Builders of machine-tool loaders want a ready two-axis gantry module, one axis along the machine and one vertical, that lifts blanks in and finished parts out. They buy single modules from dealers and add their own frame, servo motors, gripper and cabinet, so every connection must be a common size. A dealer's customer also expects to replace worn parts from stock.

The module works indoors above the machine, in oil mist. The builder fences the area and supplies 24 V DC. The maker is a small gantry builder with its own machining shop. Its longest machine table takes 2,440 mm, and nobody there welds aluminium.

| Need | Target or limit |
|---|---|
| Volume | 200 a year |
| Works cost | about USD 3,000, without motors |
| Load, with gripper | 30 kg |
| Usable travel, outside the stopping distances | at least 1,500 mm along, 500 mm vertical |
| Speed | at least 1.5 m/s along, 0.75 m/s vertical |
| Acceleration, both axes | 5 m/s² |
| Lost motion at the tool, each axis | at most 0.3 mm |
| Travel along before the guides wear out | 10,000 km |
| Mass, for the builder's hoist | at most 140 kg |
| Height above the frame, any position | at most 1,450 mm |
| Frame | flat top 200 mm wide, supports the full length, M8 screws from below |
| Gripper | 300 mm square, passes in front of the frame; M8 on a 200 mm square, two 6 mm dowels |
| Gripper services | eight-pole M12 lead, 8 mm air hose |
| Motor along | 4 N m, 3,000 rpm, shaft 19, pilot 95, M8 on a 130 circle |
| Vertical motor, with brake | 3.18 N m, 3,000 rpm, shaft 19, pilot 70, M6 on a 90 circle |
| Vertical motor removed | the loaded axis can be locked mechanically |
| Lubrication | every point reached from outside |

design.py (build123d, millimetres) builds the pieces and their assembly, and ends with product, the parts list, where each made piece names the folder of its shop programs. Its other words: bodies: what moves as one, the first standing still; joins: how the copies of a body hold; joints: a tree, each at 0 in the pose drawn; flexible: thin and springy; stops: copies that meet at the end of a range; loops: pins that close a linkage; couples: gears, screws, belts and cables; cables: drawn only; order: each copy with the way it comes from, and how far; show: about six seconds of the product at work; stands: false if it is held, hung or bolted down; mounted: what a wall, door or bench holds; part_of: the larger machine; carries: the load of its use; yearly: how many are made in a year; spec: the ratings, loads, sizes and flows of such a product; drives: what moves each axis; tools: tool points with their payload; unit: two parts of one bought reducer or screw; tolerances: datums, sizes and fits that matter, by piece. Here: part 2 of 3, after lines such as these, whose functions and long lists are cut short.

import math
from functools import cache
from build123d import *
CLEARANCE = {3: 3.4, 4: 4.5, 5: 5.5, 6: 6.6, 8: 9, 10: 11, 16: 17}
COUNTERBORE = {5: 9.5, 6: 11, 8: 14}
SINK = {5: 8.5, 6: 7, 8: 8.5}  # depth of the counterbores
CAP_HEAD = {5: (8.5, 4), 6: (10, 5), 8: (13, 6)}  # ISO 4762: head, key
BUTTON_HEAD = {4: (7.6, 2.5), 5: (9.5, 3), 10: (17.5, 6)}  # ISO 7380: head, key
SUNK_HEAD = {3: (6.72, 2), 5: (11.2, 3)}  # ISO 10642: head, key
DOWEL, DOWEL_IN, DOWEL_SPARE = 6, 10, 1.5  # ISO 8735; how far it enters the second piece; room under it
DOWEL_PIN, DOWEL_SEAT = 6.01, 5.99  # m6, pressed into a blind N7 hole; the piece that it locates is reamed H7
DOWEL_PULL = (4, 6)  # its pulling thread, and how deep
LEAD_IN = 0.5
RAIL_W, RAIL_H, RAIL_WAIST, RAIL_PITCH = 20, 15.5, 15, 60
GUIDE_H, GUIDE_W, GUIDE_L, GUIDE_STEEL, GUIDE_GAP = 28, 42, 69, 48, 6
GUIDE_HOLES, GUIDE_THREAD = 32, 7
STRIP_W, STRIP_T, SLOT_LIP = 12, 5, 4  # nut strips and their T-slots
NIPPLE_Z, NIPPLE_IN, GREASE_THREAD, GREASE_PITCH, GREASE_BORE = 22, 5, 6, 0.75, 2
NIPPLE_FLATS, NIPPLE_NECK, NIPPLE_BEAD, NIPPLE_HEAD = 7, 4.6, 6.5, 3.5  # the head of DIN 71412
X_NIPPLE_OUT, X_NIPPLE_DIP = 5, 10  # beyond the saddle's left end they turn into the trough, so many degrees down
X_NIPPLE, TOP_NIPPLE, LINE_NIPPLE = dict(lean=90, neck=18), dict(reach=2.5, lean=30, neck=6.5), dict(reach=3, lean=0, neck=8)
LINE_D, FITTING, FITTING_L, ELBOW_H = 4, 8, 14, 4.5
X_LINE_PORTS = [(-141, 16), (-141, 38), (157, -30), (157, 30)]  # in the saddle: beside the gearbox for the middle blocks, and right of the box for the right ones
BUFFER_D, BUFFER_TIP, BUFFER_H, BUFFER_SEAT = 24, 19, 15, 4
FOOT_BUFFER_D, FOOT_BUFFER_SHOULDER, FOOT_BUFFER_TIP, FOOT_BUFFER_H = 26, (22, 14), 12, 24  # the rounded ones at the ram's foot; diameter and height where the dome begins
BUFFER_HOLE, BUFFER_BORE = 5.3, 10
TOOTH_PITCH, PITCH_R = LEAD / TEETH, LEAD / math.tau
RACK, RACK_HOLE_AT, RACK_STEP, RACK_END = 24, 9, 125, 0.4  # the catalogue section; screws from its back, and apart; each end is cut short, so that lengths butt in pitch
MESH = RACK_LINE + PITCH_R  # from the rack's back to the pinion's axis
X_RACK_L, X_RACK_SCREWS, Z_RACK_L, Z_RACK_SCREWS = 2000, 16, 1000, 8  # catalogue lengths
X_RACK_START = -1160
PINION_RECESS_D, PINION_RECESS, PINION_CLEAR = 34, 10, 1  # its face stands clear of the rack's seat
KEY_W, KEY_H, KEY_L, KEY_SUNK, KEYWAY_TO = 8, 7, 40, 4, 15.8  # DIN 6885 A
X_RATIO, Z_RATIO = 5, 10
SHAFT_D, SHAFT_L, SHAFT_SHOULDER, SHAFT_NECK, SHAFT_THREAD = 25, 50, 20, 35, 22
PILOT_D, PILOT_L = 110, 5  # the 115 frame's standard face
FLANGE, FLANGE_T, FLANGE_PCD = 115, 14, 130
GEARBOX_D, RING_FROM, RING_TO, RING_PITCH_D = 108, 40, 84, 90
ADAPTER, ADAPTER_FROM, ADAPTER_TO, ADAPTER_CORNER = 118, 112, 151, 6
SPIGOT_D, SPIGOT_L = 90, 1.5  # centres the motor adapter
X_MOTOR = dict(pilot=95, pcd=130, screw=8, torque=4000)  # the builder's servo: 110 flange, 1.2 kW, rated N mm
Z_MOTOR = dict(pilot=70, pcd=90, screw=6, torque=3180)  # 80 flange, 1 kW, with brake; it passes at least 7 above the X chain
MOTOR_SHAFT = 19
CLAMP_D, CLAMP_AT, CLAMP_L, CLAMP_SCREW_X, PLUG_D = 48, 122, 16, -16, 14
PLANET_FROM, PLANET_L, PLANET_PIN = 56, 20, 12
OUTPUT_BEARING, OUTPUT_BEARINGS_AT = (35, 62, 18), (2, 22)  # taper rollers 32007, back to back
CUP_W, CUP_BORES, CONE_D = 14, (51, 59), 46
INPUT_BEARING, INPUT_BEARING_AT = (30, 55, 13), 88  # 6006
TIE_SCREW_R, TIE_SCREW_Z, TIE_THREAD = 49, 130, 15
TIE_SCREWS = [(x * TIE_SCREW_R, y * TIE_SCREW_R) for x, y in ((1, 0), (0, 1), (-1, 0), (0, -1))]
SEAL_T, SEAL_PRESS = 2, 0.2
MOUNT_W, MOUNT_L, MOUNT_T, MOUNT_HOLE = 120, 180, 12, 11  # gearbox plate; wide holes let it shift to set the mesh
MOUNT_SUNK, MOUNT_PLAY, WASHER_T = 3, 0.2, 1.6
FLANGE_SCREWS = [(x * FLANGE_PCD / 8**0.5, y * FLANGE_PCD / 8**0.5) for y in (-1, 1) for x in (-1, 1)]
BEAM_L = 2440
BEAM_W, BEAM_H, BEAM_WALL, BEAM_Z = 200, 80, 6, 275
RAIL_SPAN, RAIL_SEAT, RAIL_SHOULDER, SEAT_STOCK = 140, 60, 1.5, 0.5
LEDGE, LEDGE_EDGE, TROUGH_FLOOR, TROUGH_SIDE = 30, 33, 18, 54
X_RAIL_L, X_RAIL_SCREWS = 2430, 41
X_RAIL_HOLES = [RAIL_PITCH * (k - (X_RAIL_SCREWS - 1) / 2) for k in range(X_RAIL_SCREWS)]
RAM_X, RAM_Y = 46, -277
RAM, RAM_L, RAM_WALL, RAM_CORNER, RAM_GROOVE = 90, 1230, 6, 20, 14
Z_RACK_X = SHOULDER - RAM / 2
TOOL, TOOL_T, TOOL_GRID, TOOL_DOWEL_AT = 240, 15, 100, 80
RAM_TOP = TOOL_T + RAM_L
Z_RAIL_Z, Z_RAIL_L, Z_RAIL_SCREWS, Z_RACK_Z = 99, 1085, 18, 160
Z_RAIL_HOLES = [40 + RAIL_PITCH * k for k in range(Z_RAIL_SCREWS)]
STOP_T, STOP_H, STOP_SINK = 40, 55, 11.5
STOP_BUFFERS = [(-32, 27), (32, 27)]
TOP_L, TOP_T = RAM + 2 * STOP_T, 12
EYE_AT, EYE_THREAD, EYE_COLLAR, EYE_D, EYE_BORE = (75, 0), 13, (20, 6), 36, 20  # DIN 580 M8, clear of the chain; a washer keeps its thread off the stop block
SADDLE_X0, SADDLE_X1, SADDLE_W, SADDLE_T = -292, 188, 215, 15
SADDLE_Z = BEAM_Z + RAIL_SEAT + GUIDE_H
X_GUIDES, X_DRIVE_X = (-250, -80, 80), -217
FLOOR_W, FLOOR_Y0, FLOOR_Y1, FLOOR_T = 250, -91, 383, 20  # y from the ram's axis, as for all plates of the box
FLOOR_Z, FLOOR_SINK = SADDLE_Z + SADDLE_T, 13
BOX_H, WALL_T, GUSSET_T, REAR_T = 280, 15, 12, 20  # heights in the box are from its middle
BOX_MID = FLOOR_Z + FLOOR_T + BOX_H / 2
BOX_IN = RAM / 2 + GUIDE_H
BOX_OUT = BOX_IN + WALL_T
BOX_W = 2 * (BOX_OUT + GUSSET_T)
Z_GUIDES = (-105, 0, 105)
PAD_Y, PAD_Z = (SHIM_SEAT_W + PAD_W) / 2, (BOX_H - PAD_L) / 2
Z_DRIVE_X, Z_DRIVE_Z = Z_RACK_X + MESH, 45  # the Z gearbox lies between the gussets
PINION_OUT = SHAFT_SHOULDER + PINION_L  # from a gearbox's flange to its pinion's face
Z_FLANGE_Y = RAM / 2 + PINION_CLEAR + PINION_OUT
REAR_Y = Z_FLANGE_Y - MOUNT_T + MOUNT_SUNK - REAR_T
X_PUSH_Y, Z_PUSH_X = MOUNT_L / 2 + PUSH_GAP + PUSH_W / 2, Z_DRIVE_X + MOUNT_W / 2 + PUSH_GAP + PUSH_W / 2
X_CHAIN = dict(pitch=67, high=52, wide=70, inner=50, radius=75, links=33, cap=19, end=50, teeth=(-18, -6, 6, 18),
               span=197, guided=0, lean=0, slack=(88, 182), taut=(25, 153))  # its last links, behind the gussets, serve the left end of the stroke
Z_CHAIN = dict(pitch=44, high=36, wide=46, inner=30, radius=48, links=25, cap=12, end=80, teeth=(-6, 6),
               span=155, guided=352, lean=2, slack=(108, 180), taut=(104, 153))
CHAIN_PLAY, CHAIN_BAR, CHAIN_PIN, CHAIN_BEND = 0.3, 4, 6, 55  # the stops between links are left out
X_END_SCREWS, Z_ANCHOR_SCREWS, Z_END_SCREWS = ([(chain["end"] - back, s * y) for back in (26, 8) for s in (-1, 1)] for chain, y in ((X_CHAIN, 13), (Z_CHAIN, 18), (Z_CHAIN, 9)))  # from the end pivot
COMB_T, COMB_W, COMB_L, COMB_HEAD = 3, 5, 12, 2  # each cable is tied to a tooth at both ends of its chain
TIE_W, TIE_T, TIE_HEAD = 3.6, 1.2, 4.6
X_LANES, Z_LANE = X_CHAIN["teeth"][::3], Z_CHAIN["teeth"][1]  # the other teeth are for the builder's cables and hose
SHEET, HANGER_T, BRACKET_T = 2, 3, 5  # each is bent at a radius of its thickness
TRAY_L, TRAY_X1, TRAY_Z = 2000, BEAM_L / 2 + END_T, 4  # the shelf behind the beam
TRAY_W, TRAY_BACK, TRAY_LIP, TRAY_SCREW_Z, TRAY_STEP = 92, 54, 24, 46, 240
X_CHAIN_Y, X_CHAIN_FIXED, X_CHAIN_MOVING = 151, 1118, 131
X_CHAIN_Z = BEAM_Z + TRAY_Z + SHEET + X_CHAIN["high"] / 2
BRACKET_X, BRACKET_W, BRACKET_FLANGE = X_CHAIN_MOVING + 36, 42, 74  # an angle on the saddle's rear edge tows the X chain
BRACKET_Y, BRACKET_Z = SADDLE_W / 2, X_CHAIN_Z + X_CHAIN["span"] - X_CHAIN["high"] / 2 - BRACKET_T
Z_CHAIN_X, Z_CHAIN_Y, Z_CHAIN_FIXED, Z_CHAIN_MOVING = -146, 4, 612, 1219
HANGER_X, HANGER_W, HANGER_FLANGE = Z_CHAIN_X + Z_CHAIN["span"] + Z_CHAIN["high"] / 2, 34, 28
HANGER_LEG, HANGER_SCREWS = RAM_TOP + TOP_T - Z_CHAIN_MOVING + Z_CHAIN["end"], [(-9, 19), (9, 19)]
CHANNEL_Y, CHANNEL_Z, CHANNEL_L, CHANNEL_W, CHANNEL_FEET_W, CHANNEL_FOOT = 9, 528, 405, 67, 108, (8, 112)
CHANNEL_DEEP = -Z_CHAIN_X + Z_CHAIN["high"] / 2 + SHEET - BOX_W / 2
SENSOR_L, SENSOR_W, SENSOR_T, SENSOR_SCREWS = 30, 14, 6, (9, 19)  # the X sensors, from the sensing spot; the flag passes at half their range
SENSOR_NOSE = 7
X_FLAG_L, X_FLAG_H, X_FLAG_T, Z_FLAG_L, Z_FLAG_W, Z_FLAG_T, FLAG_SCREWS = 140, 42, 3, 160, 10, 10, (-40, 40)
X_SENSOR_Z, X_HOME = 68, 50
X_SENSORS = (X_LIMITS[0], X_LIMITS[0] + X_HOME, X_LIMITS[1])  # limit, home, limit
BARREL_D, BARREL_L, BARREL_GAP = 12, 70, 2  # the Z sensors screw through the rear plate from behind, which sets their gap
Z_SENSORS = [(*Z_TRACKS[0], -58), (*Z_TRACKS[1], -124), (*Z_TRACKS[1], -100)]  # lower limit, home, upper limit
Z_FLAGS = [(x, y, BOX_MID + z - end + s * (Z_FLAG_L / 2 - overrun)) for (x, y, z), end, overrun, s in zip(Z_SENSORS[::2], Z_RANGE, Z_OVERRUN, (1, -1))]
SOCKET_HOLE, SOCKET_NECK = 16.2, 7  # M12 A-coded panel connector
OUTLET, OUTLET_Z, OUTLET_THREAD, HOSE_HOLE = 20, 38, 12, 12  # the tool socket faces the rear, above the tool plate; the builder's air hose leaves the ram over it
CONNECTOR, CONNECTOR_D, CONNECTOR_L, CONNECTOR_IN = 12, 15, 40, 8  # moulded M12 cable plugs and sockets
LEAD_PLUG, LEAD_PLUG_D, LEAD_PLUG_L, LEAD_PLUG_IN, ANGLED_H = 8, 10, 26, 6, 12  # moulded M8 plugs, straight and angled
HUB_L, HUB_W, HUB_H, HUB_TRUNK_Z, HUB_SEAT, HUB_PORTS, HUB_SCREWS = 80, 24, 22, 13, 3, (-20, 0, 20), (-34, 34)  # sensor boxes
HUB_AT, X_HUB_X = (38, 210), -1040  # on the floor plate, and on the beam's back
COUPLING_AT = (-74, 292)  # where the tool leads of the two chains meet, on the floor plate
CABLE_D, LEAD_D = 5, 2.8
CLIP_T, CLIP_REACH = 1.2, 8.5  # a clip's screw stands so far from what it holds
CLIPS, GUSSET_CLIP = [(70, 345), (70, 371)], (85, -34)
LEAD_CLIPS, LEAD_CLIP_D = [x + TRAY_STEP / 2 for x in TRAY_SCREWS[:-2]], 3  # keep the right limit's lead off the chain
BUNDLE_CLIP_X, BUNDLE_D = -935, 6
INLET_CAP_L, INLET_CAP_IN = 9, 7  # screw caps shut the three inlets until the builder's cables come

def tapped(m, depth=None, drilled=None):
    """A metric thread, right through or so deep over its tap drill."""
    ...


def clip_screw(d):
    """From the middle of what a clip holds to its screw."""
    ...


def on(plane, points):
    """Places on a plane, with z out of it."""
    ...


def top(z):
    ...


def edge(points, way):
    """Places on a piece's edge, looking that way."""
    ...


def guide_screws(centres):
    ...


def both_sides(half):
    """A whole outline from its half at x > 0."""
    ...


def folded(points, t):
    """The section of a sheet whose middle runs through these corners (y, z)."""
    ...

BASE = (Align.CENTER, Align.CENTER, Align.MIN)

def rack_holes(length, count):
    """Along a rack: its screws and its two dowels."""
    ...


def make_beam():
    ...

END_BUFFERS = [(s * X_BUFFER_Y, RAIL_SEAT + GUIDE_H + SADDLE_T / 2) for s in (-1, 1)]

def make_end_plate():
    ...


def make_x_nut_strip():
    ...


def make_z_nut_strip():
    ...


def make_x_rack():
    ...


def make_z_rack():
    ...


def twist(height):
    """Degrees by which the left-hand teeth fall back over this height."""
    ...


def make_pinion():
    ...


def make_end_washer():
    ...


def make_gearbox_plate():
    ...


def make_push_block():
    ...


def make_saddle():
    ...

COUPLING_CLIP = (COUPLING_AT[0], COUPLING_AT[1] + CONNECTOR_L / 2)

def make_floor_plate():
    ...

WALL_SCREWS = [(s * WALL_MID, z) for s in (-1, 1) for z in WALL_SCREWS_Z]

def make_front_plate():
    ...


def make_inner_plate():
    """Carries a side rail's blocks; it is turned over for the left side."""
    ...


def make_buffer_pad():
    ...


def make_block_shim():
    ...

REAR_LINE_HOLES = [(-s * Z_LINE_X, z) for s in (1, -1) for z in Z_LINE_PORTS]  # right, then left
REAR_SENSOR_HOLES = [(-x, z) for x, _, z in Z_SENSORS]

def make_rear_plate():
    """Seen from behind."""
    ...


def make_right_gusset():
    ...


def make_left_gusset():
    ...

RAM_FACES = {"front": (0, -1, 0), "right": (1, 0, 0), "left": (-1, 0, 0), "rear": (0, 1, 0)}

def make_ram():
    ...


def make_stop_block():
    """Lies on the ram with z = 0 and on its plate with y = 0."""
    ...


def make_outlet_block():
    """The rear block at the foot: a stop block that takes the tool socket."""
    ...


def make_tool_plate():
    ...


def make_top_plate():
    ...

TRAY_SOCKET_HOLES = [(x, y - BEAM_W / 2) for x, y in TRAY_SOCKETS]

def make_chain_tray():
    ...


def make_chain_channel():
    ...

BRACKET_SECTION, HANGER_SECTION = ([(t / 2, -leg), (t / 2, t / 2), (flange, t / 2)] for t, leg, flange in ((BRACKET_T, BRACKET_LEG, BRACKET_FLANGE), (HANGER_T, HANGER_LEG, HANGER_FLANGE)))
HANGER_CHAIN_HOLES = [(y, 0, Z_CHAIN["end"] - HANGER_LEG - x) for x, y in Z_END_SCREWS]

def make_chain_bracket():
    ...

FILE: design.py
def make_chain_hanger():
    with BuildPart() as hanger:
        extrude(folded(HANGER_SECTION, HANGER_T).moved(Location((-HANGER_W / 2, 0, 0))), amount=HANGER_W, dir=(1, 0, 0))
        with Locations(*on(top(HANGER_T), HANGER_SCREWS)):
            Hole(CLEARANCE[5] / 2)
        with Locations(*edge(HANGER_CHAIN_HOLES, (0, -1, 0))):
            tapped(4)
    return hanger.part


X_FLAG_TOP = 7  # above its screws


def make_x_flag():
    with BuildPart() as flag:
        with BuildSketch():
            with Locations((0, X_FLAG_TOP - X_FLAG_H / 2)):
                RectangleRounded(X_FLAG_L, X_FLAG_H, X_FLAG_T)
            with Locations(*[(x, 0) for x in FLAG_SCREWS]):
                Circle(CLEARANCE[4] / 2, mode=Mode.SUBTRACT)
        extrude(amount=X_FLAG_T)
    return flag.part


def make_z_flag():
    """A length of square bar behind the ram."""
    with BuildPart() as flag:
        Box(Z_FLAG_L, Z_FLAG_W, Z_FLAG_T, align=BASE)
        with Locations(*[(x, 0, Z_FLAG_T) for x in FLAG_SCREWS]):
            CounterSinkHole(CLEARANCE[3] / 2, SUNK_HEAD[3][0] / 2, counter_sink_angle=90)
    return flag.part


# ---- Bought: profile rails

def rail_section(play=0):
    w, n, h = RAIL_W / 2 + play, RAIL_WAIST / 2 + play, RAIL_H
    return both_sides([(w, -play), (w, h * 0.4), (n, h * 0.55), (n, h * 0.65), (w, h * 0.8), (w, h * 0.95 + play), (w - h * 0.05, h + play)])


def rail(x0, length, holes):
    with BuildPart() as bar:
        with BuildSketch(Plane.YZ.offset(x0)):
            Polygon(*rail_section(), align=None)
        extrude(amount=length)
        with Locations(*[(x, 0, RAIL_H) for x in holes]):
            CounterBoreHole(3, COUNTERBORE[5] / 2, SINK[5])
    return bar.part


def make_x_rail():
    return rail(-X_RAIL_L / 2, X_RAIL_L, X_RAIL_HOLES)


def make_z_rail():
    return rail(0, Z_RAIL_L, Z_RAIL_HOLES)


def guide_section(shrink, play):
    with BuildSketch(Plane.YZ) as section:
        with Locations((0, GUIDE_GAP)):
            Rectangle(GUIDE_W - 2 * shrink, GUIDE_H - GUIDE_GAP - shrink, align=(Align.CENTER, Align.MIN))
        chamfer(section.vertices().group_by(Axis.Y)[-1], 0.6)
        Polygon(*rail_section(play), align=None, mode=Mode.SUBTRACT)
    return section.sketch


def make_guide_block():
    with BuildPart() as block:
        extrude(guide_section(0, 0.05), amount=GUIDE_STEEL / 2, both=True)
        with Locations(*on(top(GUIDE_H), guide_screws([(0, 0)]))):
            Hole(2.5, GUIDE_THREAD)
    return block.part


NIPPLE_AT = Location((GUIDE_L / 2, 0, NIPPLE_Z), (0, 90, 0))


def make_guide_caps():
    """Both ball returns with their wipers."""
    with BuildPart() as caps:
        extrude(guide_section(0.6, 0.15), amount=GUIDE_L / 2, both=True)
        Box(GUIDE_STEEL, GUIDE_W, 2 * GUIDE_H, mode=Mode.SUBTRACT)
        with Locations(NIPPLE_AT):
            Hole(GREASE_THREAD / 2, NIPPLE_IN + 2)
    return caps.part


def make_grease_nipple(reach, lean, neck):
    """Its head leans toward +x, from so far along the thread's axis."""
    with BuildPart() as nipple:
        with BuildSketch():
            RegularPolygon(NIPPLE_FLATS / 2, 6, major_radius=False)
        extrude(amount=reach + NIPPLE_FLATS / 2 * (lean == 90))
        turned([(GREASE_THREAD, -NIPPLE_IN, 0)])
        with Locations(Location((0, 0, reach), (0, lean, 0))), Locations((0, 0, neck - NIPPLE_HEAD)):
            Cylinder(NIPPLE_NECK / 2, neck - NIPPLE_HEAD / 2, align=(Align.CENTER, Align.CENTER, Align.MAX))
            Cone(NIPPLE_BEAD / 2, NIPPLE_HEAD / 2, NIPPLE_HEAD, align=BASE)
    return nipple.part


def make_line_fitting(elbow):
    """Takes a grease line along +z, or as an elbow along +x."""
    mouth = Plane((FITTING_L, 0, ELBOW_H), x_dir=(0, 1, 0), z_dir=(1, 0, 0)) if elbow else top(FITTING_L)
    with BuildPart() as fitting:
        turned([(GREASE_THREAD, -NIPPLE_IN, 0), (FITTING + 1, 0, 2 * ELBOW_H)])
        with BuildSketch(mouth):
            RegularPolygon(FITTING / 2, 6)
        extrude(amount=-FITTING_L)
        bored([(GREASE_BORE, -NIPPLE_IN, ELBOW_H + GREASE_BORE)])
        with Locations(mouth.location):
            CounterBoreHole(GREASE_BORE / 2 + 0.2, LINE_D / 2, FITTING, FITTING_L)
    return fitting.part


# ---- Bought: planetary gearboxes; the teeth inside are left out

def turned(steps):
    """Adds a stepped round along z: (diameter, from, to)."""
    for d, z0, z1 in steps:
        with Locations((0, 0, z0)):
            Cylinder(d / 2, z1 - z0, align=BASE)


def bored(steps):
    for d, z0, z1 in steps:
        with Locations((0, 0, z0)):
            Cylinder(d / 2, z1 - z0, align=BASE, mode=Mode.SUBTRACT)


def cut_square(size, corner, z):
    with BuildSketch(top(z)) as square:
        Rectangle(size, size)
        chamfer(square.vertices(), corner)
    return square.sketch


def make_gearbox_housing():
    _, outer, wide = OUTPUT_BEARING
    with BuildPart() as housing:
        turned([(PILOT_D - 0.03, -PILOT_L, 0), (GEARBOX_D, 0, RING_FROM)])
        chamfer(housing.edges().group_by(Axis.Z)[0], LEAD_IN)
        extrude(cut_square(FLANGE, 4, 0), amount=FLANGE_T)
        bored([(outer, -PILOT_L, OUTPUT_BEARINGS_AT[0] + wide), (outer - 6, 0, RING_FROM), (outer, OUTPUT_BEARINGS_AT[1], RING_FROM)])
        with Locations(*on(top(FLANGE_T), FLANGE_SCREWS)):
            Hole(CLEARANCE[8] / 2, FLANGE_T)
    return housing.part


def make_gearbox_ring():
    with BuildPart() as ring:
        turned([(GEARBOX_D, RING_FROM, RING_TO)])
        bored([(RING_PITCH_D + 0.4, RING_FROM, RING_TO)])
    return ring.part


def make_gearbox_cover():
    """Carries the input bearing, and the motor adapter on its spigot."""
    outer = INPUT_BEARING[1]
    with BuildPart() as cover:
        turned([(GEARBOX_D, RING_TO, ADAPTER_FROM), (SPIGOT_D - 0.03, ADAPTER_FROM, ADAPTER_FROM + SPIGOT_L)])
        chamfer(cover.edges().group_by(Axis.Z)[-1], LEAD_IN)
        bored([(outer - 6, RING_TO, ADAPTER_TO), (outer, INPUT_BEARING_AT, ADAPTER_TO)])
        with Locations(*on(top(ADAPTER_FROM), TIE_SCREWS)):
            Hole(2.5, TIE_THREAD)
    return cover.part


PLUG_PLANE = Plane((CLAMP_SCREW_X, -ADAPTER / 2, CLAMP_AT), z_dir=(0, -1, 0))


def make_gearbox_adapter(motor):
    """It covers the flange's screws, and so is fitted after them."""
    with BuildPart() as adapter:
        extrude(cut_square(ADAPTER, ADAPTER_CORNER, ADAPTER_FROM), amount=ADAPTER_TO - ADAPTER_FROM)
        bored([(SPIGOT_D, ADAPTER_FROM, ADAPTER_FROM + SPIGOT_L + LEAD_IN), (motor["pilot"] - 8, ADAPTER_FROM, ADAPTER_TO), (motor["pilot"], ADAPTER_TO - 6, ADAPTER_TO)])
        chamfer(adapter.edges().group_by(Axis.Z)[-1], 2 * LEAD_IN)
        with Locations(*on(top(ADAPTER_TO), TIE_SCREWS)):
            CounterBoreHole(2.6, 5, ADAPTER_TO - TIE_SCREW_Z)
        with Locations((0, 0, ADAPTER_TO)):
            with PolarLocations(motor["pcd"] / 2, 4, 45):
                Hole(motor["screw"] / 2, ADAPTER_TO - ADAPTER_FROM)
        with Locations(PLUG_PLANE.location):
            Hole(PLUG_D / 2 - 1, ADAPTER / 2 - CLAMP_D / 4)
    return adapter.part


def make_gearbox_plug():
    """Closes the hole through which the clamp screw is reached."""
    with BuildPart() as plug:
        with Locations(PLUG_PLANE.location):
            Cylinder(PLUG_D / 2, 1, align=BASE)
            Cylinder(PLUG_D / 2 - 1, 8, align=(Align.CENTER, Align.CENTER, Align.MAX))
    return plug.part


def input_ring(inner):
    """The ball bearing's outer ring, or its inner ring with the balls."""
    bore, outer, wide = INPUT_BEARING
    mid, ball = (bore + outer) / 4, (outer - bore) * 0.15
    with BuildPart() as ring:
        with BuildSketch(Plane.XZ):
            with Locations((bore / 2 if inner else outer / 2, INPUT_BEARING_AT)):
                Rectangle((outer - bore) * 0.16, wide, align=(Align.MIN if inner else Align.MAX, Align.MIN))
            with Locations((mid, INPUT_BEARING_AT + wide / 2)):
                Circle(ball if inner else ball + 0.05, mode=Mode.ADD if inner else Mode.SUBTRACT)
        revolve(axis=Axis.Z)
    return ring.part


def output_rings(inner):
    """The taper roller bearings' cups, or their cones with the rollers; heights from a cup's back."""
    (bore, outer, wide), (small, large) = OUTPUT_BEARING, CUP_BORES
    cup = [(small, 0), (outer, 0), (outer, CUP_W), (large, CUP_W)]
    cone = [(bore, 0), (small - 0.1, 0), (large - 0.1, CUP_W), (CONE_D, wide), (bore, wide)]
    with BuildPart() as rings:
        with BuildSketch(Plane.XZ):
            for back, s in ((OUTPUT_BEARINGS_AT[0] + wide, -1), (OUTPUT_BEARINGS_AT[1], 1)):
                Polygon(*[(d / 2, back + s * z) for d, z in (cone if inner else cup)][::s], align=None)
        revolve(axis=Axis.Z)
    return rings.part


def make_gearbox_races():
    output, drive = output_rings(False), input_ring(False)
    with BuildPart() as races:
        add([output, drive])
    return races.part


def make_gearbox_seal():
    """A rotary shaft seal; its rim and its lip are drawn as they press."""
    rim, lip, (z0, z1) = OUTPUT_BEARING[1] / 2 + SEAL_PRESS, SHAFT_NECK / 2 - SEAL_PRESS, (1 - PILOT_L, OUTPUT_BEARINGS_AT[0] - 1)
    with BuildPart() as seal:
        with BuildSketch(Plane.XZ):
            Polygon((lip, z0), (rim, z0), (rim, z1), (rim - SEAL_T, z1), (rim - SEAL_T, z0 + SEAL_T), (lip + SEAL_T, z0 + SEAL_T), (lip + SEAL_T, z1 - 1), (lip, z1 - 1), align=None)
        revolve(axis=Axis.Z)
    return seal.part


def planet_sizes(ratio):
    """Pitch diameters of the sun and a planet, and the planets' orbit radius."""
    sun = RING_PITCH_D / (ratio - 1)
    return sun, (RING_PITCH_D - sun) / 2, (RING_PITCH_D + sun) / 4


KEY_AT = -SHAFT_SHOULDER - SHAFT_L / 2
SHAFT_END = -SHAFT_SHOULDER - SHAFT_L


def make_gearbox_carrier(ratio):
    """Output shaft and planet carrier, with its bearings' inner rings."""
    rings = output_rings(True)
    with BuildPart() as carrier:
        turned([(SHAFT_D - 0.02, SHAFT_END, -SHAFT_SHOULDER), (SHAFT_NECK, -SHAFT_SHOULDER, RING_FROM + 4), (RING_PITCH_D - 8, RING_FROM + 4, PLANET_FROM - 1)])
        chamfer(carrier.edges().group_by(Axis.Z)[0], 1)
        add(rings)
        with Locations((0, 0, PLANET_FROM - 1)), PolarLocations(planet_sizes(ratio)[2], 3):
            Cylinder(PLANET_PIN / 2, PLANET_L + 2, align=BASE)
        with BuildSketch(Plane.YZ.offset(SHAFT_D / 2 - KEY_SUNK)):
            with Locations((0, KEY_AT)):
                SlotOverall(KEY_L, KEY_W, rotation=90)
        extrude(amount=KEY_SUNK, mode=Mode.SUBTRACT)
        bored([(10, SHAFT_END, SHAFT_END + SHAFT_THREAD)])
    return carrier.part


def make_gearbox_planets(ratio):
    _, planet, orbit = planet_sizes(ratio)
    with BuildPart() as planets:
        with Locations((0, 0, PLANET_FROM)), PolarLocations(orbit, 3):
            Cylinder(planet / 2 - 0.1, PLANET_L, align=BASE)
            Cylinder(PLANET_PIN / 2, PLANET_L, align=BASE, mode=Mode.SUBTRACT)
    return planets.part


def make_gearbox_sun(ratio):
    """Sun gear and the slit hub that clamps the motor's shaft, with its bearing's inner ring."""
    ring, clamp = input_ring(True), (CLAMP_AT - CLAMP_L / 2, CLAMP_AT + CLAMP_L / 2)
    with BuildPart() as sun:
        turned([(planet_sizes(ratio)[0] - 0.2, PLANET_FROM, RING_TO), (INPUT_BEARING[0], RING_TO, clamp[0]), (CLAMP_D, *clamp)])
        add(ring)
        bored([(MOTOR_SHAFT, INPUT_BEARING_AT + 2, clamp[1])])
        with Locations((-CLAMP_D / 4, 0, clamp[0])):
            Box(CLAMP_D / 2, 1.5, CLAMP_L, align=BASE, mode=Mode.SUBTRACT)
        with Locations(Location((CLAMP_SCREW_X, -8, CLAMP_AT), (90, 0, 0))):  # the clamp screw
            Cylinder(5.5, CLAMP_D, align=BASE, mode=Mode.SUBTRACT)
            Cylinder(5, 6, align=BASE)
            Cylinder(3, 16, align=(Align.CENTER, Align.CENTER, Align.MAX))
    return sun.part


# ---- Bought: drag chains; a link runs along x from pivot to pivot, and its pivots lie along y

def chain_cheeks(chain, length, outer, inner):
    """Both side walls, from a pivot at x = 0 to x = length. Each half thickness is cut back round the pivots listed for it."""
    r, half = chain["high"] / 2, (chain["wide"] - chain["inner"]) / 4
    room, bend = r + CHAIN_PLAY, math.radians(CHAIN_BEND)
    relief = [(room, room), (-room * math.tan(bend / 2), room), (-room * math.sin(bend), room * math.cos(bend))]
    with BuildPart() as cheeks:
        with BuildSketch(Plane.XZ.offset(chain["inner"] / 2)):
            with Locations((length / 2, 0)):
                SlotCenterToCenter(length, 2 * r)
        extrude(amount=2 * half)
        for pivots, y in ((inner, chain["inner"] / 2), (outer, chain["inner"] / 2 + half - CHAIN_PLAY / 2)):
            for x in pivots:
                with BuildSketch(Plane.XZ.offset(y)):
                    with Locations(Location((x, 0), (0, 0, 0 if x else 180))):
                        Circle(room)
                        Polygon(*relief, *[(u, -v) for u, v in reversed(relief)], align=None)
                extrude(amount=half + CHAIN_PLAY / 2, mode=Mode.SUBTRACT)
        for x in inner:  # takes a pivot cap
            with Locations(*edge([(x, -chain["wide"] / 2, 0)], (0, -1, 0))):
                CounterBoreHole(CHAIN_PIN / 2, chain["cap"] / 2, 1.5)
        for x in outer:  # turns on its neighbour's cap
            with Locations(*edge([(x, 0, 0)], (0, -1, 0))):
                Hole(CHAIN_PIN / 2 + CHAIN_PLAY)
        mirror(about=Plane.XZ)
    return cheeks.part


def make_chain_link(chain):
    pitch = chain["pitch"]
    cheeks = chain_cheeks(chain, pitch, outer=[pitch], inner=[0])
    with BuildPart() as link:
        add(cheeks)
        for s in (-1, 1):  # cross bars, each with the two windows of its catches
            with Locations((pitch / 2, 0, s * (chain["high"] - CHAIN_BAR) / 2)):
                Box(pitch * 0.42, chain["inner"], CHAIN_BAR)
                with GridLocations(1, chain["inner"] * 0.55, 1, 2):
                    Box(pitch * 0.16, 5, CHAIN_BAR, mode=Mode.SUBTRACT)
    return link.part


def make_chain_cap(chain):
    """A pivot pin, with its head on the outside of the chain at z = 0."""
    with BuildPart() as cap:
        turned([(CHAIN_PIN, (chain["inner"] - chain["wide"]) / 2, -1.5), (chain["cap"], -1.5, 0.8)])
        chamfer(cap.edges().group_by(Axis.Z)[-1], 0.6)
        bored([(chain["cap"] / 4, 0.3, 0.8)])
    return cap.part


def comb(chain):
    """A bar with headed teeth along x, on which the cables lie with their middles at z = 0."""
    with BuildPart() as teeth:
        with BuildSketch(top(-CABLE_D / 2)):
            Rectangle(COMB_T, chain["inner"], align=(Align.MAX, Align.CENTER))
            with Locations(*[(COMB_L, y) for y in chain["teeth"]]):
                Rectangle(COMB_L, COMB_W, align=(Align.MAX, Align.CENTER))
                Rectangle(COMB_HEAD, COMB_W + 2 * TIE_T, align=(Align.MAX, Align.CENTER))
        extrude(amount=-COMB_T)
    return teeth.part


def make_chain_end(chain, screws, fixed):
    """An end link with a flat base and a comb. The fixed one has threaded inserts; the moving one carries pivot caps."""
    length, r, at_end = chain["end"], chain["high"] / 2, (Align.MAX, Align.CENTER, Align.MIN)
    cheeks, teeth = chain_cheeks(chain, length, outer=[0] * fixed, inner=[0] * (not fixed)), comb(chain)
    with BuildPart() as end:
        add(cheeks)
        split(bisect_by=Plane.YZ.offset(length), keep=Keep.BOTTOM)
        with Locations((length, 0, -r)):
            Box(length + 7 - screws[0][0], chain["inner"], CHAIN_BAR + 2 * fixed, align=at_end)
            Box(COMB_T, chain["inner"], r - CABLE_D / 2, align=at_end)
        with Locations((length, 0, 0)):
            add(teeth)
        with Locations(*on(top(-r), screws)):
            Cylinder(2 if fixed else CLEARANCE[4] / 2, 2 * CHAIN_BAR, align=BASE, mode=Mode.SUBTRACT)
    return end.part


def zero(rising, low, high):
    while high - low > 1e-6:
        mid = (low + high) / 2
        low, high = (mid, high) if rising(mid) < 0 else (low, mid)
    return low


def on_track(legs, s=math.inf):
    """The point (u, v) so far along a way of straights and arcs: length, heading at the start and at the end."""
    u = v = 0
    for length, start, end in legs:
        part = min(s, length)
        half = math.radians(end - start) * part / length / 2 if part else 0
        chord, heading = part * math.sin(half) / half if half else part, math.radians(start) + half
        u, v, s = u + chord * math.cos(heading), v + chord * math.sin(heading), s - part
    return u, v


def chain_pivots(chain, end):
    """A chain's pivots (u, v): it leaves (0, 0) along u, turns back at its bend radius, and ends at (end, span). Once the moving run is used up, the loop draws taut."""
    pitch, lean = chain["pitch"], chain["lean"]

    def bend(start, to):
        return math.radians(to - start) * chain["radius"], start, to

    def track(moving):
        across, last = (slack + (slack - taut) * min(moving, 0) / pitch for slack, taut in zip(chain["slack"], chain["taut"]))
        guided, first, second, tail = (chain["guided"], 0, 0), bend(lean, across), bend(across, last), (max(moving, 0), last, last)
        reached, a, b = on_track([guided, first, second, tail]), math.radians(lean), math.radians(across)
        u, v = (end - reached[0]) / math.sin(b - a), (chain["span"] - reached[1]) / math.sin(b - a)
        return [guided, (u * math.sin(b) - v * math.cos(b), lean, lean), first, (v * math.cos(a) - u * math.sin(a), across, across), second, (math.inf, last, last)]

    def laid(moving):
        legs, s, pivots = track(moving), 0, [(0, 0)]
        for _ in range(chain["links"]):
            step = s + pitch
            s = step if math.dist(on_track(legs, step), pivots[-1]) > pitch - 1e-6 else zero(lambda t: math.dist(on_track(legs, t), pivots[-1]) - pitch, step, step + pitch / 10)
            pivots.append(on_track(legs, s))
        return pivots

    return laid(zero(lambda moving: laid(moving)[-1][0] - end, -pitch, chain["links"] * pitch))


def headings(pivots):
    """Each link's direction in degrees, from 0 on the fixed run to about 180 on the moving run."""
    return [90 - math.degrees(math.atan2(b[0] - a[0], b[1] - a[1])) for a, b in zip(pivots, pivots[1:])]


def x_chain_at(x):
    return chain_pivots(X_CHAIN, X_CHAIN_FIXED - RAM_X - X_CHAIN_MOVING - x)


def z_chain_at(z):
    return chain_pivots(Z_CHAIN, Z_CHAIN_MOVING - Z_CHAIN_FIXED + z)


# ---- Bought: sensors, wiring and buffers

def make_sensor():
    with BuildPart() as sensor:
        with Locations((-SENSOR_NOSE, 0, 0)):
            Box(SENSOR_L, SENSOR_W, SENSOR_T, align=(Align.MIN, Align.CENTER, Align.MIN))
        fillet(sensor.edges().filter_by(Axis.Z), 1.5)
        with Locations(*[(x, 0, SENSOR_T) for x in SENSOR_SCREWS]):
            CounterSinkHole(CLEARANCE[3] / 2, SUNK_HEAD[3][0] / 2, counter_sink_angle=90)
    return sensor.part


def make_barrel_sensor():
    """Its sensing face is at z = 0."""
    with BuildPart() as sensor:
        turned([(BARREL_D - 1.5, 0, BARREL_L), (BARREL_D, 0.5, BARREL_L - 4)])
    return sensor.part


def make_inlet_cap():
    """It seats on a plug's rim at z = 0."""
    with BuildPart() as cap:
        turned([(CONNECTOR_D, -INLET_CAP_IN, INLET_CAP_L - INLET_CAP_IN)])
        chamfer(cap.edges().group_by(Axis.Z)[-1], LEAD_IN)
        bored([(CONNECTOR, -INLET_CAP_IN, 0)])
    return cap.part


def make_cable_tie():
    """Drawn tight round a cable along x and the tooth under it."""
    with BuildPart() as tie:
        with BuildSketch(Plane.YZ):
            for grown, mode in ((TIE_T, Mode.ADD), (0, Mode.SUBTRACT)):
                Circle(CABLE_D / 2 + grown, mode=mode)
                Rectangle(COMB_W + 2 * grown, CABLE_D / 2 + COMB_T + grown, align=(Align.CENTER, Align.MAX), mode=mode)
        extrude(amount=TIE_W / 2, both=True)
        with Locations((0, 0, (CABLE_D + TIE_T) / 2)):
            Box(TIE_W + 2 * TIE_T, TIE_HEAD, TIE_HEAD, align=BASE)
    return tie.part


HUB_TRUNK = Plane((0, HUB_L / 2, HUB_TRUNK_Z), x_dir=(1, 0, 0), z_dir=(0, 1, 0)).location


def keyed_cup(d, length):
    """A plug's threaded cup with the key of the A coding, open toward +z; the pins are left out"""
    with BuildPart() as cup:
        turned([(d, 0, length)])
        bored([(0.72 * d, 1, length)])
        with Locations((0, 0.36 * d, 0)):
            Box(0.8, 0.6, length - 1, align=BASE)
    return cup.part


def make_sensor_box():
    """Three M8 sockets, wired to one M12 plug in its end."""
    trunk = keyed_cup(CONNECTOR, CONNECTOR_IN)
    with BuildPart() as box:
        Box(HUB_W, HUB_L, HUB_H, align=BASE)
        fillet(box.edges().filter_by(Axis.Z), 4)
        with Locations(*[(0, y, HUB_H) for y in HUB_PORTS]):
            Hole(LEAD_PLUG / 2, LEAD_PLUG_IN + 2)
        with Locations(*[(0, y, HUB_H) for y in HUB_SCREWS]):
            CounterBoreHole(CLEARANCE[4] / 2, 4.25, HUB_H - HUB_SEAT)
        with Locations(HUB_TRUNK):
            add(trunk)
    return box.part


def grip(d, length):
    """A connector's moulded body, from z = 0 to where its cable leaves."""
    with BuildPart() as body:
        turned([(d, 0, 0.75 * length)])
        with Locations((0, 0, 0.75 * length)):
            Cone(d / 2, d / 4, length / 4, align=BASE)
    return body.part


def make_cable_plug(size, d, length, reach):
    body, cup = grip(d, length), keyed_cup(size, reach)
    with BuildPart() as plug:
        add(body)
        add(cup, rotation=(180, 0, 0))
    return plug.part


def make_angled_plug():
    """Its lead leaves along +x."""
    body, cup = grip(LEAD_PLUG_D - 1, LEAD_PLUG_L), keyed_cup(LEAD_PLUG, LEAD_PLUG_IN)
    with BuildPart() as plug:
        turned([(LEAD_PLUG_D, 0, ANGLED_H + LEAD_PLUG_D / 2)])
        with Locations(Location((0, 0, ANGLED_H), (0, 90, 0))):
            add(body)
        add(cup, rotation=(180, 0, 0))
    return plug.part


def make_cable_socket():
    body = grip(CONNECTOR_D, CONNECTOR_L)
    with BuildPart() as socket:
        add(body)
        bored([(CONNECTOR, 0, CONNECTOR_IN + 2)])
        turned([(7.8, 1.5, CONNECTOR_IN + 2)])
    return socket.part


def make_socket():
    """The inlet on the end of a chain's lead. Its flange seats on z = 0, and the builder's cable comes from +z."""
    cup = keyed_cup(CONNECTOR, CONNECTOR_IN)
    with BuildPart() as socket:
        turned([(16, -8, SOCKET_NECK), (20, -3, 0), (8.4, -11, 0)])
        with Locations((0, 0, SOCKET_NECK)):
            add(cup)
    return socket.part


def make_tool_socket():
    """Screwed in from the front, with its lead ahead of it."""
    with BuildPart() as socket:
        with BuildSketch():
            RegularPolygon(12, 6, major_radius=False)
        extrude(amount=5)
        turned([(OUTLET, -9, 0), (12, -18, 0)])
        bored([(CONNECTOR, -4, 5)])
        turned([(8.4, -4, 4.5)])
        with Locations((0, 4.2, 5)):  # the keyway of the A coding
            Box(0.9, 0.7, 16, mode=Mode.SUBTRACT)
    return socket.part


def nut(thread, flats, high):
    with BuildPart() as hexagon:
        with BuildSketch():
            RegularPolygon(flats / 2, 6, major_radius=False)
            Circle(thread / 2, mode=Mode.SUBTRACT)
        extrude(amount=high)
    return hexagon.part

def make_cable_clip(d):
    with BuildPart() as clip:
        with BuildSketch(Plane.XZ):
            with Locations((0, d / 2 + CLIP_T)):
                Circle(d / 2 + CLIP_T)
            Rectangle(clip_screw(d) + 5, 2 * CLIP_T, align=(Align.MIN, Align.MIN))
            with Locations((0, d / 2 + CLIP_T)):
                Circle(d / 2, mode=Mode.SUBTRACT)
        extrude(amount=5, both=True)
        with Locations((clip_screw(d), 0)):
            Hole(2.2)
    return clip.part


def make_buffer():
    """Its screw bears on a moulded-in washer."""
    with BuildPart() as buffer:
        Cone(BUFFER_D / 2, BUFFER_TIP / 2, BUFFER_H, align=BASE)
        fillet(buffer.edges().group_by(Axis.Z)[-1], 1.5)
        with Locations((0, 0, BUFFER_H)):
            CounterBoreHole(BUFFER_HOLE / 2, BUFFER_BORE / 2, BUFFER_H - BUFFER_SEAT)
    return buffer.part


def make_foot_buffer():
    """A cone that runs into a dome; its screw bears on a moulded-in washer."""
    shoulder, tip = (FOOT_BUFFER_SHOULDER[0] / 2, FOOT_BUFFER_SHOULDER[1]), (FOOT_BUFFER_TIP / 2, FOOT_BUFFER_H)
    with BuildPart() as buffer:
        with BuildSketch(Plane.XZ):
            with BuildLine():
                Polyline(tip, (0, FOOT_BUFFER_H), (0, 0), (FOOT_BUFFER_D / 2, 0))
                flank = Line((FOOT_BUFFER_D / 2, 0), shoulder)
                TangentArc(shoulder, tip, tangent=flank % 1)
            make_face()
        revolve(axis=Axis.Z)
        with Locations((0, 0, FOOT_BUFFER_H)):
            CounterBoreHole(BUFFER_HOLE / 2, BUFFER_BORE / 2, FOOT_BUFFER_H - BUFFER_SEAT)
    return buffer.part


# ---- Bought: fasteners

def hex_socket(key, z, depth):
    with BuildSketch(top(z)) as socket:
        RegularPolygon(key / 2, 6, major_radius=False)
    extrude(socket.sketch, amount=-depth, mode=Mode.SUBTRACT)


@cache
def cap_screw(m, length):
    head, key = CAP_HEAD[m]
    with BuildPart() as screw:
        turned([(m, -length, 0), (head, 0, m)])
        chamfer(screw.edges().group_by(Axis.Z)[-1] + screw.edges().group_by(Axis.Z)[0], m / 10)
        hex_socket(key, m, 0.55 * m)
    return screw.part


@cache
def button_screw(m, length):
    head, key = BUTTON_HEAD[m]
    with BuildPart() as screw:
        with BuildSketch(Plane.XZ):
            with BuildLine():
                Polyline((0.2 * head, 0.55 * m), (0, 0.55 * m), (0, -length), (m / 2, -length), (m / 2, 0), (head / 2, 0), (head / 2, 0.08 * m))
                RadiusArc((head / 2, 0.08 * m), (0.2 * head, 0.55 * m), -0.6 * head)
            make_face()
        revolve(axis=Axis.Z)
        hex_socket(key, 0.55 * m, 0.35 * m)
    return screw.part


def countersunk_screw(m, length):
    head, key = SUNK_HEAD[m]
    with BuildPart() as screw:
        turned([(m, -length, 0)])
        Cone(m / 2, head / 2, (head - m) / 2, align=(Align.CENTER, Align.CENTER, Align.MAX))
        hex_socket(key, 0, 0.4 * m)
    return screw.part


def make_push_screw():
    with BuildPart() as screw:
        turned([(6, -20, 0)])
        chamfer(screw.edges().group_by(Axis.Z)[0], 0.6)
        hex_socket(3, 0, 3.5)
    return screw.part


def make_lifting_eye():
    """Its collar seats on z = 0, and its ring stands across x."""
    collar, high = EYE_COLLAR
    with BuildPart() as eye:
        turned([(8, -EYE_THREAD, 0), (collar, 0, high)])
        with Locations(Location((0, 0, EYE_D / 2), (0, 90, 0))):
            Torus((EYE_D + EYE_BORE) / 4, (EYE_D - EYE_BORE) / 4)
    return eye.part


def make_washer():
    with BuildPart() as washer:
        turned([(16, 0, WASHER_T)])
        Hole(4.2)
    return washer.part


@cache
def dowel(length):
    with BuildPart() as pin:
        turned([(DOWEL_PIN, 0, length)])
        chamfer(pin.edges().filter_by(GeomType.CIRCLE), 0.6)
        with Locations((0, 0, length)):
            tapped(*DOWEL_PULL)
    return pin.part


def make_key():
    with BuildPart() as key:
        with BuildSketch():
            SlotOverall(KEY_L, KEY_W)
        extrude(amount=KEY_H)
    return key.part


# ---- Where the pieces lie

def frame(origin, x=(1, 0, 0), z=(0, 0, 1)):
    return Plane(origin, x_dir=x, z_dir=z).location


def on_ram(x, y, z, along=(1, 0, 0), up=(0, 0, 1)):
    """A frame measured from the ram's axis."""
    return frame((RAM_X + x, RAM_Y + y, z), along, up)


def at(frames, points, z=0, flip=False):
    """Places on one frame or several, at height z of each; flipped, they look down."""
    frames = frames if isinstance(frames, list) else [frames]
    return [f * Location((x, y, z), (180 * flip, 0, 0)) for f in frames for x, y in points]


def row(xs, y=0):
    return [(x, y) for x in xs]


def mesh_turn(along, toward):
    """How a pinion stands whose axis is so far along a rack that lies in that direction."""
    return Rot(0, 0, toward + math.degrees((-along % TOOTH_PITCH) / PITCH_R) + twist(RACK / 2 - PINION_CLEAR))


def port(guide, aim):
    """A block's grease port, with x the way that its fitting points."""
    mouth = Plane(guide * NIPPLE_AT)
    return frame(mouth.origin, aim, mouth.z_dir)


def chain_links(start, pivots):
    return [start * Location((u, 0, v), (0, -turn, 0)) for (u, v), turn in zip(pivots, headings(pivots) + [180])]


def chain_caps(chain, links):
    return [link * Location((0, s * chain["wide"] / 2, 0), (-90 * s, 0, 0)) for link in links for s in (-1, 1)]


X, Y, Z, ORIGIN = Vector(1, 0, 0), Vector(0, 1, 0), Vector(0, 0, 1), [(0, 0)]
BEAM_AT = frame((0, 0, BEAM_Z))
ENDS_AT = [frame((s * BEAM_L / 2, 0, BEAM_Z), Y * s, X * s) for s in (-1, 1)]
X_RAILS_AT = [frame((0, s * RAIL_SPAN / 2, BEAM_Z + RAIL_SEAT)) for s in (-1, 1)]
X_RACK_AT = frame((X_RACK_START, -MESH, BEAM_Z + LEDGE + RACK / 2), X, Y)
TRAY_AT = frame((0, BEAM_W / 2, BEAM_Z + TRAY_Z))
SADDLE_AT, FLOOR_AT, BRACKET_AT = frame((RAM_X, 0, SADDLE_Z)), on_ram(0, 0, FLOOR_Z), frame((RAM_X + BRACKET_X, BRACKET_Y, BRACKET_Z))
FRONT_AT, REAR_AT = on_ram(0, -BOX_IN, BOX_MID, X, -Y), on_ram(0, REAR_Y, BOX_MID, -X, Y)
INNERS_AT = [on_ram(s * BOX_IN, 0, BOX_MID, Y, X * s) for s in (1, -1)]
RIGHT_AT, LEFT_AT = on_ram(BOX_OUT, 0, BOX_MID, Y, X), on_ram(-BOX_OUT, 0, BOX_MID, -Y, -X)
CHANNEL_AT = on_ram(-BOX_W / 2 - CHANNEL_DEEP, CHANNEL_Y, CHANNEL_Z, Z, X)
RAM_AT, TOOL_AT, TOP_AT = on_ram(0, 0, TOOL_T), on_ram(0, 0, 0), on_ram(0, 0, RAM_TOP)
RAIL_SIDES = [Vector(RAM_FACES[side]) for side in ("front", "right", "left")]
Z_RAILS_AT = [on_ram(way.X * RAM / 2, way.Y * RAM / 2, Z_RAIL_Z, Z, way) for way in RAIL_SIDES]
Z_RACK_AT = on_ram(Z_RACK_X, RAM / 2 + RACK / 2, Z_RACK_Z, Z, X)
STOP_SIDES = [X, -X, X, -X, -Y, Y]  # two at the head, four at the foot; the first four carry buffers, and the last is the outlet block
STOPS_AT = [on_ram(way.X * RAM / 2, way.Y * RAM / 2, RAM_TOP if k < 2 else TOOL_T, way.cross(Z) * (1 if k < 2 else -1), way) for k, way in enumerate(STOP_SIDES)]
X_GUIDES_AT = [rail_at * Location((RAM_X + x, 0, 0), (0, 0, 180 * (x == X_GUIDES[0]))) for x in X_GUIDES for rail_at in X_RAILS_AT]
Z_GUIDES_AT = [rail_at * Location((BOX_MID + z - Z_RAIL_Z, 0, 0), (0, 0, 180 * (z == Z_GUIDES[1]))) for z in Z_GUIDES for rail_at in Z_RAILS_AT]
GUIDES_AT = X_GUIDES_AT + Z_GUIDES_AT
SHIMS_AT = at(Z_GUIDES_AT[1::3] + Z_GUIDES_AT[2::3], [(0, 0)], GUIDE_H)  # right, then left
INWARD = [(Y * s).rotate(Axis.X, -s * X_NIPPLE_DIP) for s in (1, -1)]
X_NIPPLE_REACH = X_GUIDES[0] - SADDLE_X0 - GUIDE_L / 2 + X_NIPPLE_OUT
X_ELBOWS_AT = [*map(port, X_GUIDES_AT[2:], (Y, -Y) * 2), *[SADDLE_AT * frame((x, y, 0), X if x < 0 else -X, -Z) for x, y in X_LINE_PORTS]]  # on the middle and right blocks, then under the saddle
Z_ELBOWS_AT = [*map(port, Z_GUIDES_AT, (-X, Y, Y, X, Y, Y))]
HEAD_BUFFERS_AT, FOOT_BUFFERS_AT = ([stop * Location((x, STOP_H, z), (-90, 0, 0)) for stop in stops for x, z in STOP_BUFFERS] for stops in (STOPS_AT[:2], STOPS_AT[2:4]))
BUFFERS_AT = at(ENDS_AT, END_BUFFERS, flip=True) + HEAD_BUFFERS_AT
PADS_AT = [on_ram(s * BOX_IN, y, BOX_MID + PAD_Z, Z, X * -s) for s in (1, -1) for y in (-PAD_Y, PAD_Y)]
X_DRIVE_AT, Z_DRIVE_AT = frame((RAM_X + X_DRIVE_X, 0, FLOOR_Z - MOUNT_SUNK + MOUNT_T)), on_ram(Z_DRIVE_X, Z_FLANGE_Y, BOX_MID + Z_DRIVE_Z, -X, Y)
DRIVES_AT = [X_DRIVE_AT, Z_DRIVE_AT]
SHAFTS_AT = [X_DRIVE_AT * mesh_turn(RAM_X + X_DRIVE_X - X_RACK_START, -90), Z_DRIVE_AT * mesh_turn(BOX_MID + Z_DRIVE_Z - Z_RACK_Z, 0)]
PUSHES_AT = [frame((RAM_X + X_DRIVE_X, X_PUSH_Y, FLOOR_Z - MOUNT_SUNK)), on_ram(Z_PUSH_X, Z_FLANGE_Y - MOUNT_T, BOX_MID, Z, Y)]
SENSORS_AT = [frame((x, BEAM_W / 2, BEAM_Z + X_SENSOR_Z), -X, Y) for x in X_SENSORS]
BARRELS_AT = [on_ram(x, y + Z_FLAG_T + BARREL_GAP, BOX_MID + z, X, Y) for x, y, z in Z_SENSORS]
HUBS_AT = [FLOOR_AT * Location((*HUB_AT, FLOOR_T)), TRAY_AT * frame((X_HUB_X, 0, TRAY_SCREW_Z), -Z, Y)]
ANGLED_AT = [HUBS_AT[1] * Location((0, y, HUB_H), (0, 0, -45)) for y in HUB_PORTS]
COUPLED_AT = FLOOR_AT * frame((*COUPLING_AT, FLOOR_T + CLIP_T + CONNECTOR_D / 2), X, Y)
CLIPS_AT = [FLOOR_AT * frame((x, y, FLOOR_T), -Y) for x, y in CLIPS] + [on_ram(-BOX_W / 2, GUSSET_CLIP[0], BOX_MID + GUSSET_CLIP[1], Z, -X)]
LEAD_CLIPS_AT = [TRAY_AT * frame((x, SHEET, TRAY_SCREW_Z - clip_screw(LEAD_CLIP_D)), Z, Y) for x in LEAD_CLIPS]
BUNDLE_CLIP_AT, COUPLING_CLIP_AT = TRAY_AT * frame((BUNDLE_CLIP_X, 0, TRAY_SCREW_Z - clip_screw(BUNDLE_D)), Z, Y), FLOOR_AT * Location((*COUPLING_CLIP, FLOOR_T))
CLIP_SCREWS_AT = [p for clips, d in ((CLIPS_AT, CABLE_D), (COUPLING_CLIP_AT, CONNECTOR_D), (BUNDLE_CLIP_AT, BUNDLE_D), (LEAD_CLIPS_AT, LEAD_CLIP_D)) for p in at(clips, [(clip_screw(d), 0)], 2 * CLIP_T)]
X_FLAG_AT = frame((RAM_X, SADDLE_W / 2, SADDLE_Z + SADDLE_T / 2), -X, Y)
Z_FLAGS_AT = [on_ram(*flag, Z, Y) for flag in Z_FLAGS]
SOCKETS_AT, OUTLET_AT = at(TRAY_AT, TRAY_SOCKET_HOLES, SHEET, flip=True), STOPS_AT[-1] * Location((0, OUTLET_Z, STOP_T))
X_LINKS_AT = chain_links(frame((X_CHAIN_FIXED, X_CHAIN_Y, X_CHAIN_Z), -X, Z), x_chain_at(0))  # the last is the moving end's pivot
Z_LINKS_AT = chain_links(on_ram(Z_CHAIN_X, Z_CHAIN_Y, Z_CHAIN_FIXED, Z, X), z_chain_at(0))
X_ANCHOR_AT, Z_ANCHOR_AT = X_LINKS_AT[0] * Rot(0, 0, 180), Z_LINKS_AT[0] * Rot(0, 0, 180)
X_DRIVER_AT, Z_DRIVER_AT, HANGER_AT = X_LINKS_AT[-1] * Rot(180, 0, 0), Z_LINKS_AT[-1], on_ram(HANGER_X, Z_CHAIN_Y, RAM_TOP + TOP_T, -Y)
TIES_AT = at([X_ANCHOR_AT, X_DRIVER_AT], [(X_CHAIN["end"] + COMB_L / 2, y) for y in X_LANES]) + at(Z_ANCHOR_AT, [(Z_CHAIN["end"] + COMB_L / 2, Z_LANE)]) + at(Z_DRIVER_AT, [(Z_CHAIN["end"] + COMB_L / 2, -Z_LANE)])
INLETS_AT = at(HUBS_AT[1] * HUB_TRUNK, ORIGIN, CONNECTOR_IN) + at(SOCKETS_AT, ORIGIN, SOCKET_NECK + CONNECTOR_IN)
RACK_FACE = Location((0, -RACK / 2, RACK_HOLE_AT), (90, 0, 0))
RACK_HOLES = [(X_RACK_AT * RACK_FACE, *rack_holes(X_RACK_L, X_RACK_SCREWS)), (Z_RACK_AT * RACK_FACE, *rack_holes(Z_RACK_L, Z_RACK_SCREWS))]
REAR_SCREWS_AT = [p for x, z in WALL_SCREWS for p in at(REAR_AT, [(x, z)], REAR_T - MOUNT_SUNK * (abs(z - Z_DRIVE_Z) < MOUNT_L / 2))]


def left(points):
    return [(-y, z) for y, z in points]


def placed(piece, places):
    return [place * piece for place in places]


if __name__ == "__main__":
    housing, ring, cover, plug, races, seal = make_gearbox_housing(), make_gearbox_ring(), make_gearbox_cover(), make_gearbox_plug(), make_gearbox_races(), make_gearbox_seal()
    assembly = Compound(children=[
        BEAM_AT * make_beam(),  # Beam-1
        *placed(make_end_plate(), ENDS_AT),  # End plate
        *placed(make_x_nut_strip(), at(X_RAILS_AT, ORIGIN, -SLOT_LIP - STRIP_T)),  # X nut strip
        *placed(make_x_rail(), X_RAILS_AT),  # X rail
        X_RACK_AT * make_x_rack(),  # X rack-1
        TRAY_AT * make_chain_tray(),  # Chain tray-1
        SADDLE_AT * make_saddle(),  # Saddle-1
        FLOOR_AT * make_floor_plate(),  # Floor plate-1
        FRONT_AT * make_front_plate(),  # Front plate-1
        *placed(make_inner_plate(), INNERS_AT),  # Inner plate
        *placed(make_buffer_pad(), PADS_AT),  # Buffer pad
        REAR_AT * make_rear_plate(),  # Rear plate-1
        RIGHT_AT * make_right_gusset(),  # Right gusset-1
        LEFT_AT * make_left_gusset(),  # Left gusset-1
        CHANNEL_AT * make_chain_channel(),  # Chain channel-1
        BRACKET_AT * make_chain_bracket(),  # Chain bracket-1
        HANGER_AT * make_chain_hanger(),  # Chain hanger-1
        *placed(make_guide_block(), GUIDES_AT),  # Guide block
        *placed(make_guide_caps(), GUIDES_AT),  # Guide caps
        *placed(make_grease_nipple(X_NIPPLE_REACH, **X_NIPPLE), map(port, X_GUIDES_AT[:2], INWARD)),  # Grease nipple
        *placed(make_grease_nipple(**TOP_NIPPLE), map(port, Z_GUIDES_AT[-3:], RAIL_SIDES)),  # Top nipple
        *placed(make_grease_nipple(**LINE_NIPPLE), at(SADDLE_AT, X_LINE_PORTS, SADDLE_T) + at(REAR_AT, REAR_LINE_HOLES, REAR_T)),  # Line nipple
        *placed(make_line_fitting(True), X_ELBOWS_AT + Z_ELBOWS_AT),  # Line elbow
        *placed(make_line_fitting(False), at(REAR_AT, REAR_LINE_HOLES, flip=True)),  # Line fitting
        *placed(make_block_shim(), SHIMS_AT),  # Block shim
        RAM_AT * make_ram(),  # Ram-1
        *placed(make_z_nut_strip(), at(Z_RAILS_AT, ORIGIN, -SLOT_LIP - STRIP_T)),  # Z nut strip
        *placed(make_z_rail(), Z_RAILS_AT),  # Z rail
        Z_RACK_AT * make_z_rack(),  # Z rack-1
        *placed(make_stop_block(), STOPS_AT[:-1]),  # Stop block
        STOPS_AT[-1] * make_outlet_block(),  # Outlet block-1
        TOP_AT * make_top_plate(),  # Top plate-1
        TOP_AT * Location((*EYE_AT, TOP_T + WASHER_T)) * make_lifting_eye(),  # Lifting eye-1
        TOOL_AT * make_tool_plate(),  # Tool plate-1
        *placed(make_buffer(), BUFFERS_AT),  # Buffer
        *placed(make_foot_buffer(), FOOT_BUFFERS_AT),  # Foot buffer
        *placed(make_gearbox_plate(), at(DRIVES_AT, ORIGIN, -MOUNT_T)),  # Gearbox plate
        *placed(make_pinion(), at(SHAFTS_AT, ORIGIN, -PINION_OUT)),  # Pinion
        *placed(make_end_washer(), at(SHAFTS_AT, ORIGIN, PINION_RECESS - PINION_OUT, flip=True)),  # End washer
        *placed(make_key(), [shaft * frame((SHAFT_D / 2 - KEY_SUNK, 0, KEY_AT), Z, X) for shaft in SHAFTS_AT]),  # Key
        *placed(make_push_block(), PUSHES_AT),  # Push block
        X_DRIVE_AT * housing,  # X gearbox housing-1
        X_DRIVE_AT * ring,  # X gearbox ring-1
        X_DRIVE_AT * cover,  # X gearbox cover-1
        X_DRIVE_AT * make_gearbox_adapter(X_MOTOR),  # X gearbox adapter-1
        X_DRIVE_AT * plug,  # X gearbox plug-1
        X_DRIVE_AT * races,  # X gearbox races-1
        X_DRIVE_AT * seal,  # X gearbox seal-1
        X_DRIVE_AT * make_gearbox_sun(X_RATIO),  # X gearbox sun-1
        SHAFTS_AT[0] * make_gearbox_planets(X_RATIO),  # X gearbox planets-1
        SHAFTS_AT[0] * make_gearbox_carrier(X_RATIO),  # X gearbox carrier-1
        Z_DRIVE_AT * housing,  # Z gearbox housing-1
        Z_DRIVE_AT * ring,  # Z gearbox ring-1
        Z_DRIVE_AT * cover,  # Z gearbox cover-1
        Z_DRIVE_AT * Rot(0, 0, 180) * make_gearbox_adapter(Z_MOTOR),  # Z gearbox adapter-1
        Z_DRIVE_AT * Rot(0, 0, 180) * plug,  # Z gearbox plug-1
        Z_DRIVE_AT * races,  # Z gearbox races-1
        Z_DRIVE_AT * seal,  # Z gearbox seal-1
        Z_DRIVE_AT * Rot(0, 0, 180) * make_gearbox_sun(Z_RATIO),  # Z gearbox sun-1
        SHAFTS_AT[1] * make_gearbox_planets(Z_RATIO),  # Z gearbox planets-1
        SHAFTS_AT[1] * make_gearbox_carrier(Z_RATIO),  # Z gearbox carrier-1
        X_ANCHOR_AT * make_chain_end(X_CHAIN, X_END_SCREWS, True),  # X chain anchor-1
        *placed(make_chain_link(X_CHAIN), X_LINKS_AT[:-1]),  # X chain link
        *placed(make_chain_cap(X_CHAIN), chain_caps(X_CHAIN, X_LINKS_AT)),  # X chain cap
        X_DRIVER_AT * make_chain_end(X_CHAIN, X_END_SCREWS, False),  # X chain end-1
        Z_ANCHOR_AT * make_chain_end(Z_CHAIN, Z_ANCHOR_SCREWS, True),  # Z chain anchor-1
        *placed(make_chain_link(Z_CHAIN), Z_LINKS_AT[:-1]),  # Z chain link
        *placed(make_chain_cap(Z_CHAIN), chain_caps(Z_CHAIN, Z_LINKS_AT)),  # Z chain cap
        Z_DRIVER_AT * make_chain_end(Z_CHAIN, Z_END_SCREWS, False),  # Z chain end-1
        *placed(make_sensor(), SENSORS_AT),  # Sensor
        *placed(make_barrel_sensor(), BARRELS_AT),  # Barrel sensor
        *placed(nut(BARREL_D, 17, 4), at(REAR_AT, REAR_SENSOR_HOLES, REAR_T)),  # Sensor nut
        X_FLAG_AT * make_x_flag(),  # X flag-1
        *placed(make_z_flag(), Z_FLAGS_AT),  # Z flag
        *placed(make_sensor_box(), HUBS_AT),  # Sensor box
        *placed(make_cable_plug(LEAD_PLUG, LEAD_PLUG_D, LEAD_PLUG_L, LEAD_PLUG_IN), at(HUBS_AT[0], [(0, y) for y in HUB_PORTS], HUB_H)),  # Sensor plug
        *placed(make_angled_plug(), ANGLED_AT),  # Angled plug
        *placed(make_cable_socket(), [HUBS_AT[0] * HUB_TRUNK, COUPLED_AT]),  # Cable socket
        COUPLED_AT * Rot(180, 0, 0) * make_cable_plug(CONNECTOR, CONNECTOR_D, CONNECTOR_L, CONNECTOR_IN),  # Cable plug-1
        *placed(make_cable_clip(CABLE_D), CLIPS_AT),  # Cable clip
        COUPLING_CLIP_AT * make_cable_clip(CONNECTOR_D),  # Coupling clip-1
        BUNDLE_CLIP_AT * make_cable_clip(BUNDLE_D),  # Bundle clip-1
        *placed(make_cable_clip(LEAD_CLIP_D), LEAD_CLIPS_AT),  # Lead clip
        *placed(make_cable_tie(), TIES_AT),  # Cable tie
        *placed(make_socket(), SOCKETS_AT),  # Socket
        *placed(nut(16, 19, 3), at(SOCKETS_AT, ORIGIN, SHEET)),  # Socket nut
        *placed(make_inlet_cap(), INLETS_AT),  # Inlet cap
        OUTLET_AT * make_tool_socket(),  # Tool socket-1
        *placed(cap_screw(5, 16), at(X_RAILS_AT, row(X_RAIL_HOLES), RAIL_H - SINK[5]) + at(Z_RAILS_AT, row(Z_RAIL_HOLES), RAIL_H - SINK[5])),  # Rail screw
        *placed(cap_screw(5, 12), at(GUIDES_AT, guide_screws(ORIGIN), GUIDE_H + WALL_T - SINK[5])),  # Guide screw
        *placed(cap_screw(6, 30), [p for face, screws, _ in RACK_HOLES for p in at(face, row(screws), -SINK[6])]),  # Rack screw
        *placed(dowel(30), [p for face, _, dowels in RACK_HOLES for p in at(face, row(dowels), -RACK - DOWEL_IN)]),  # Rack dowel
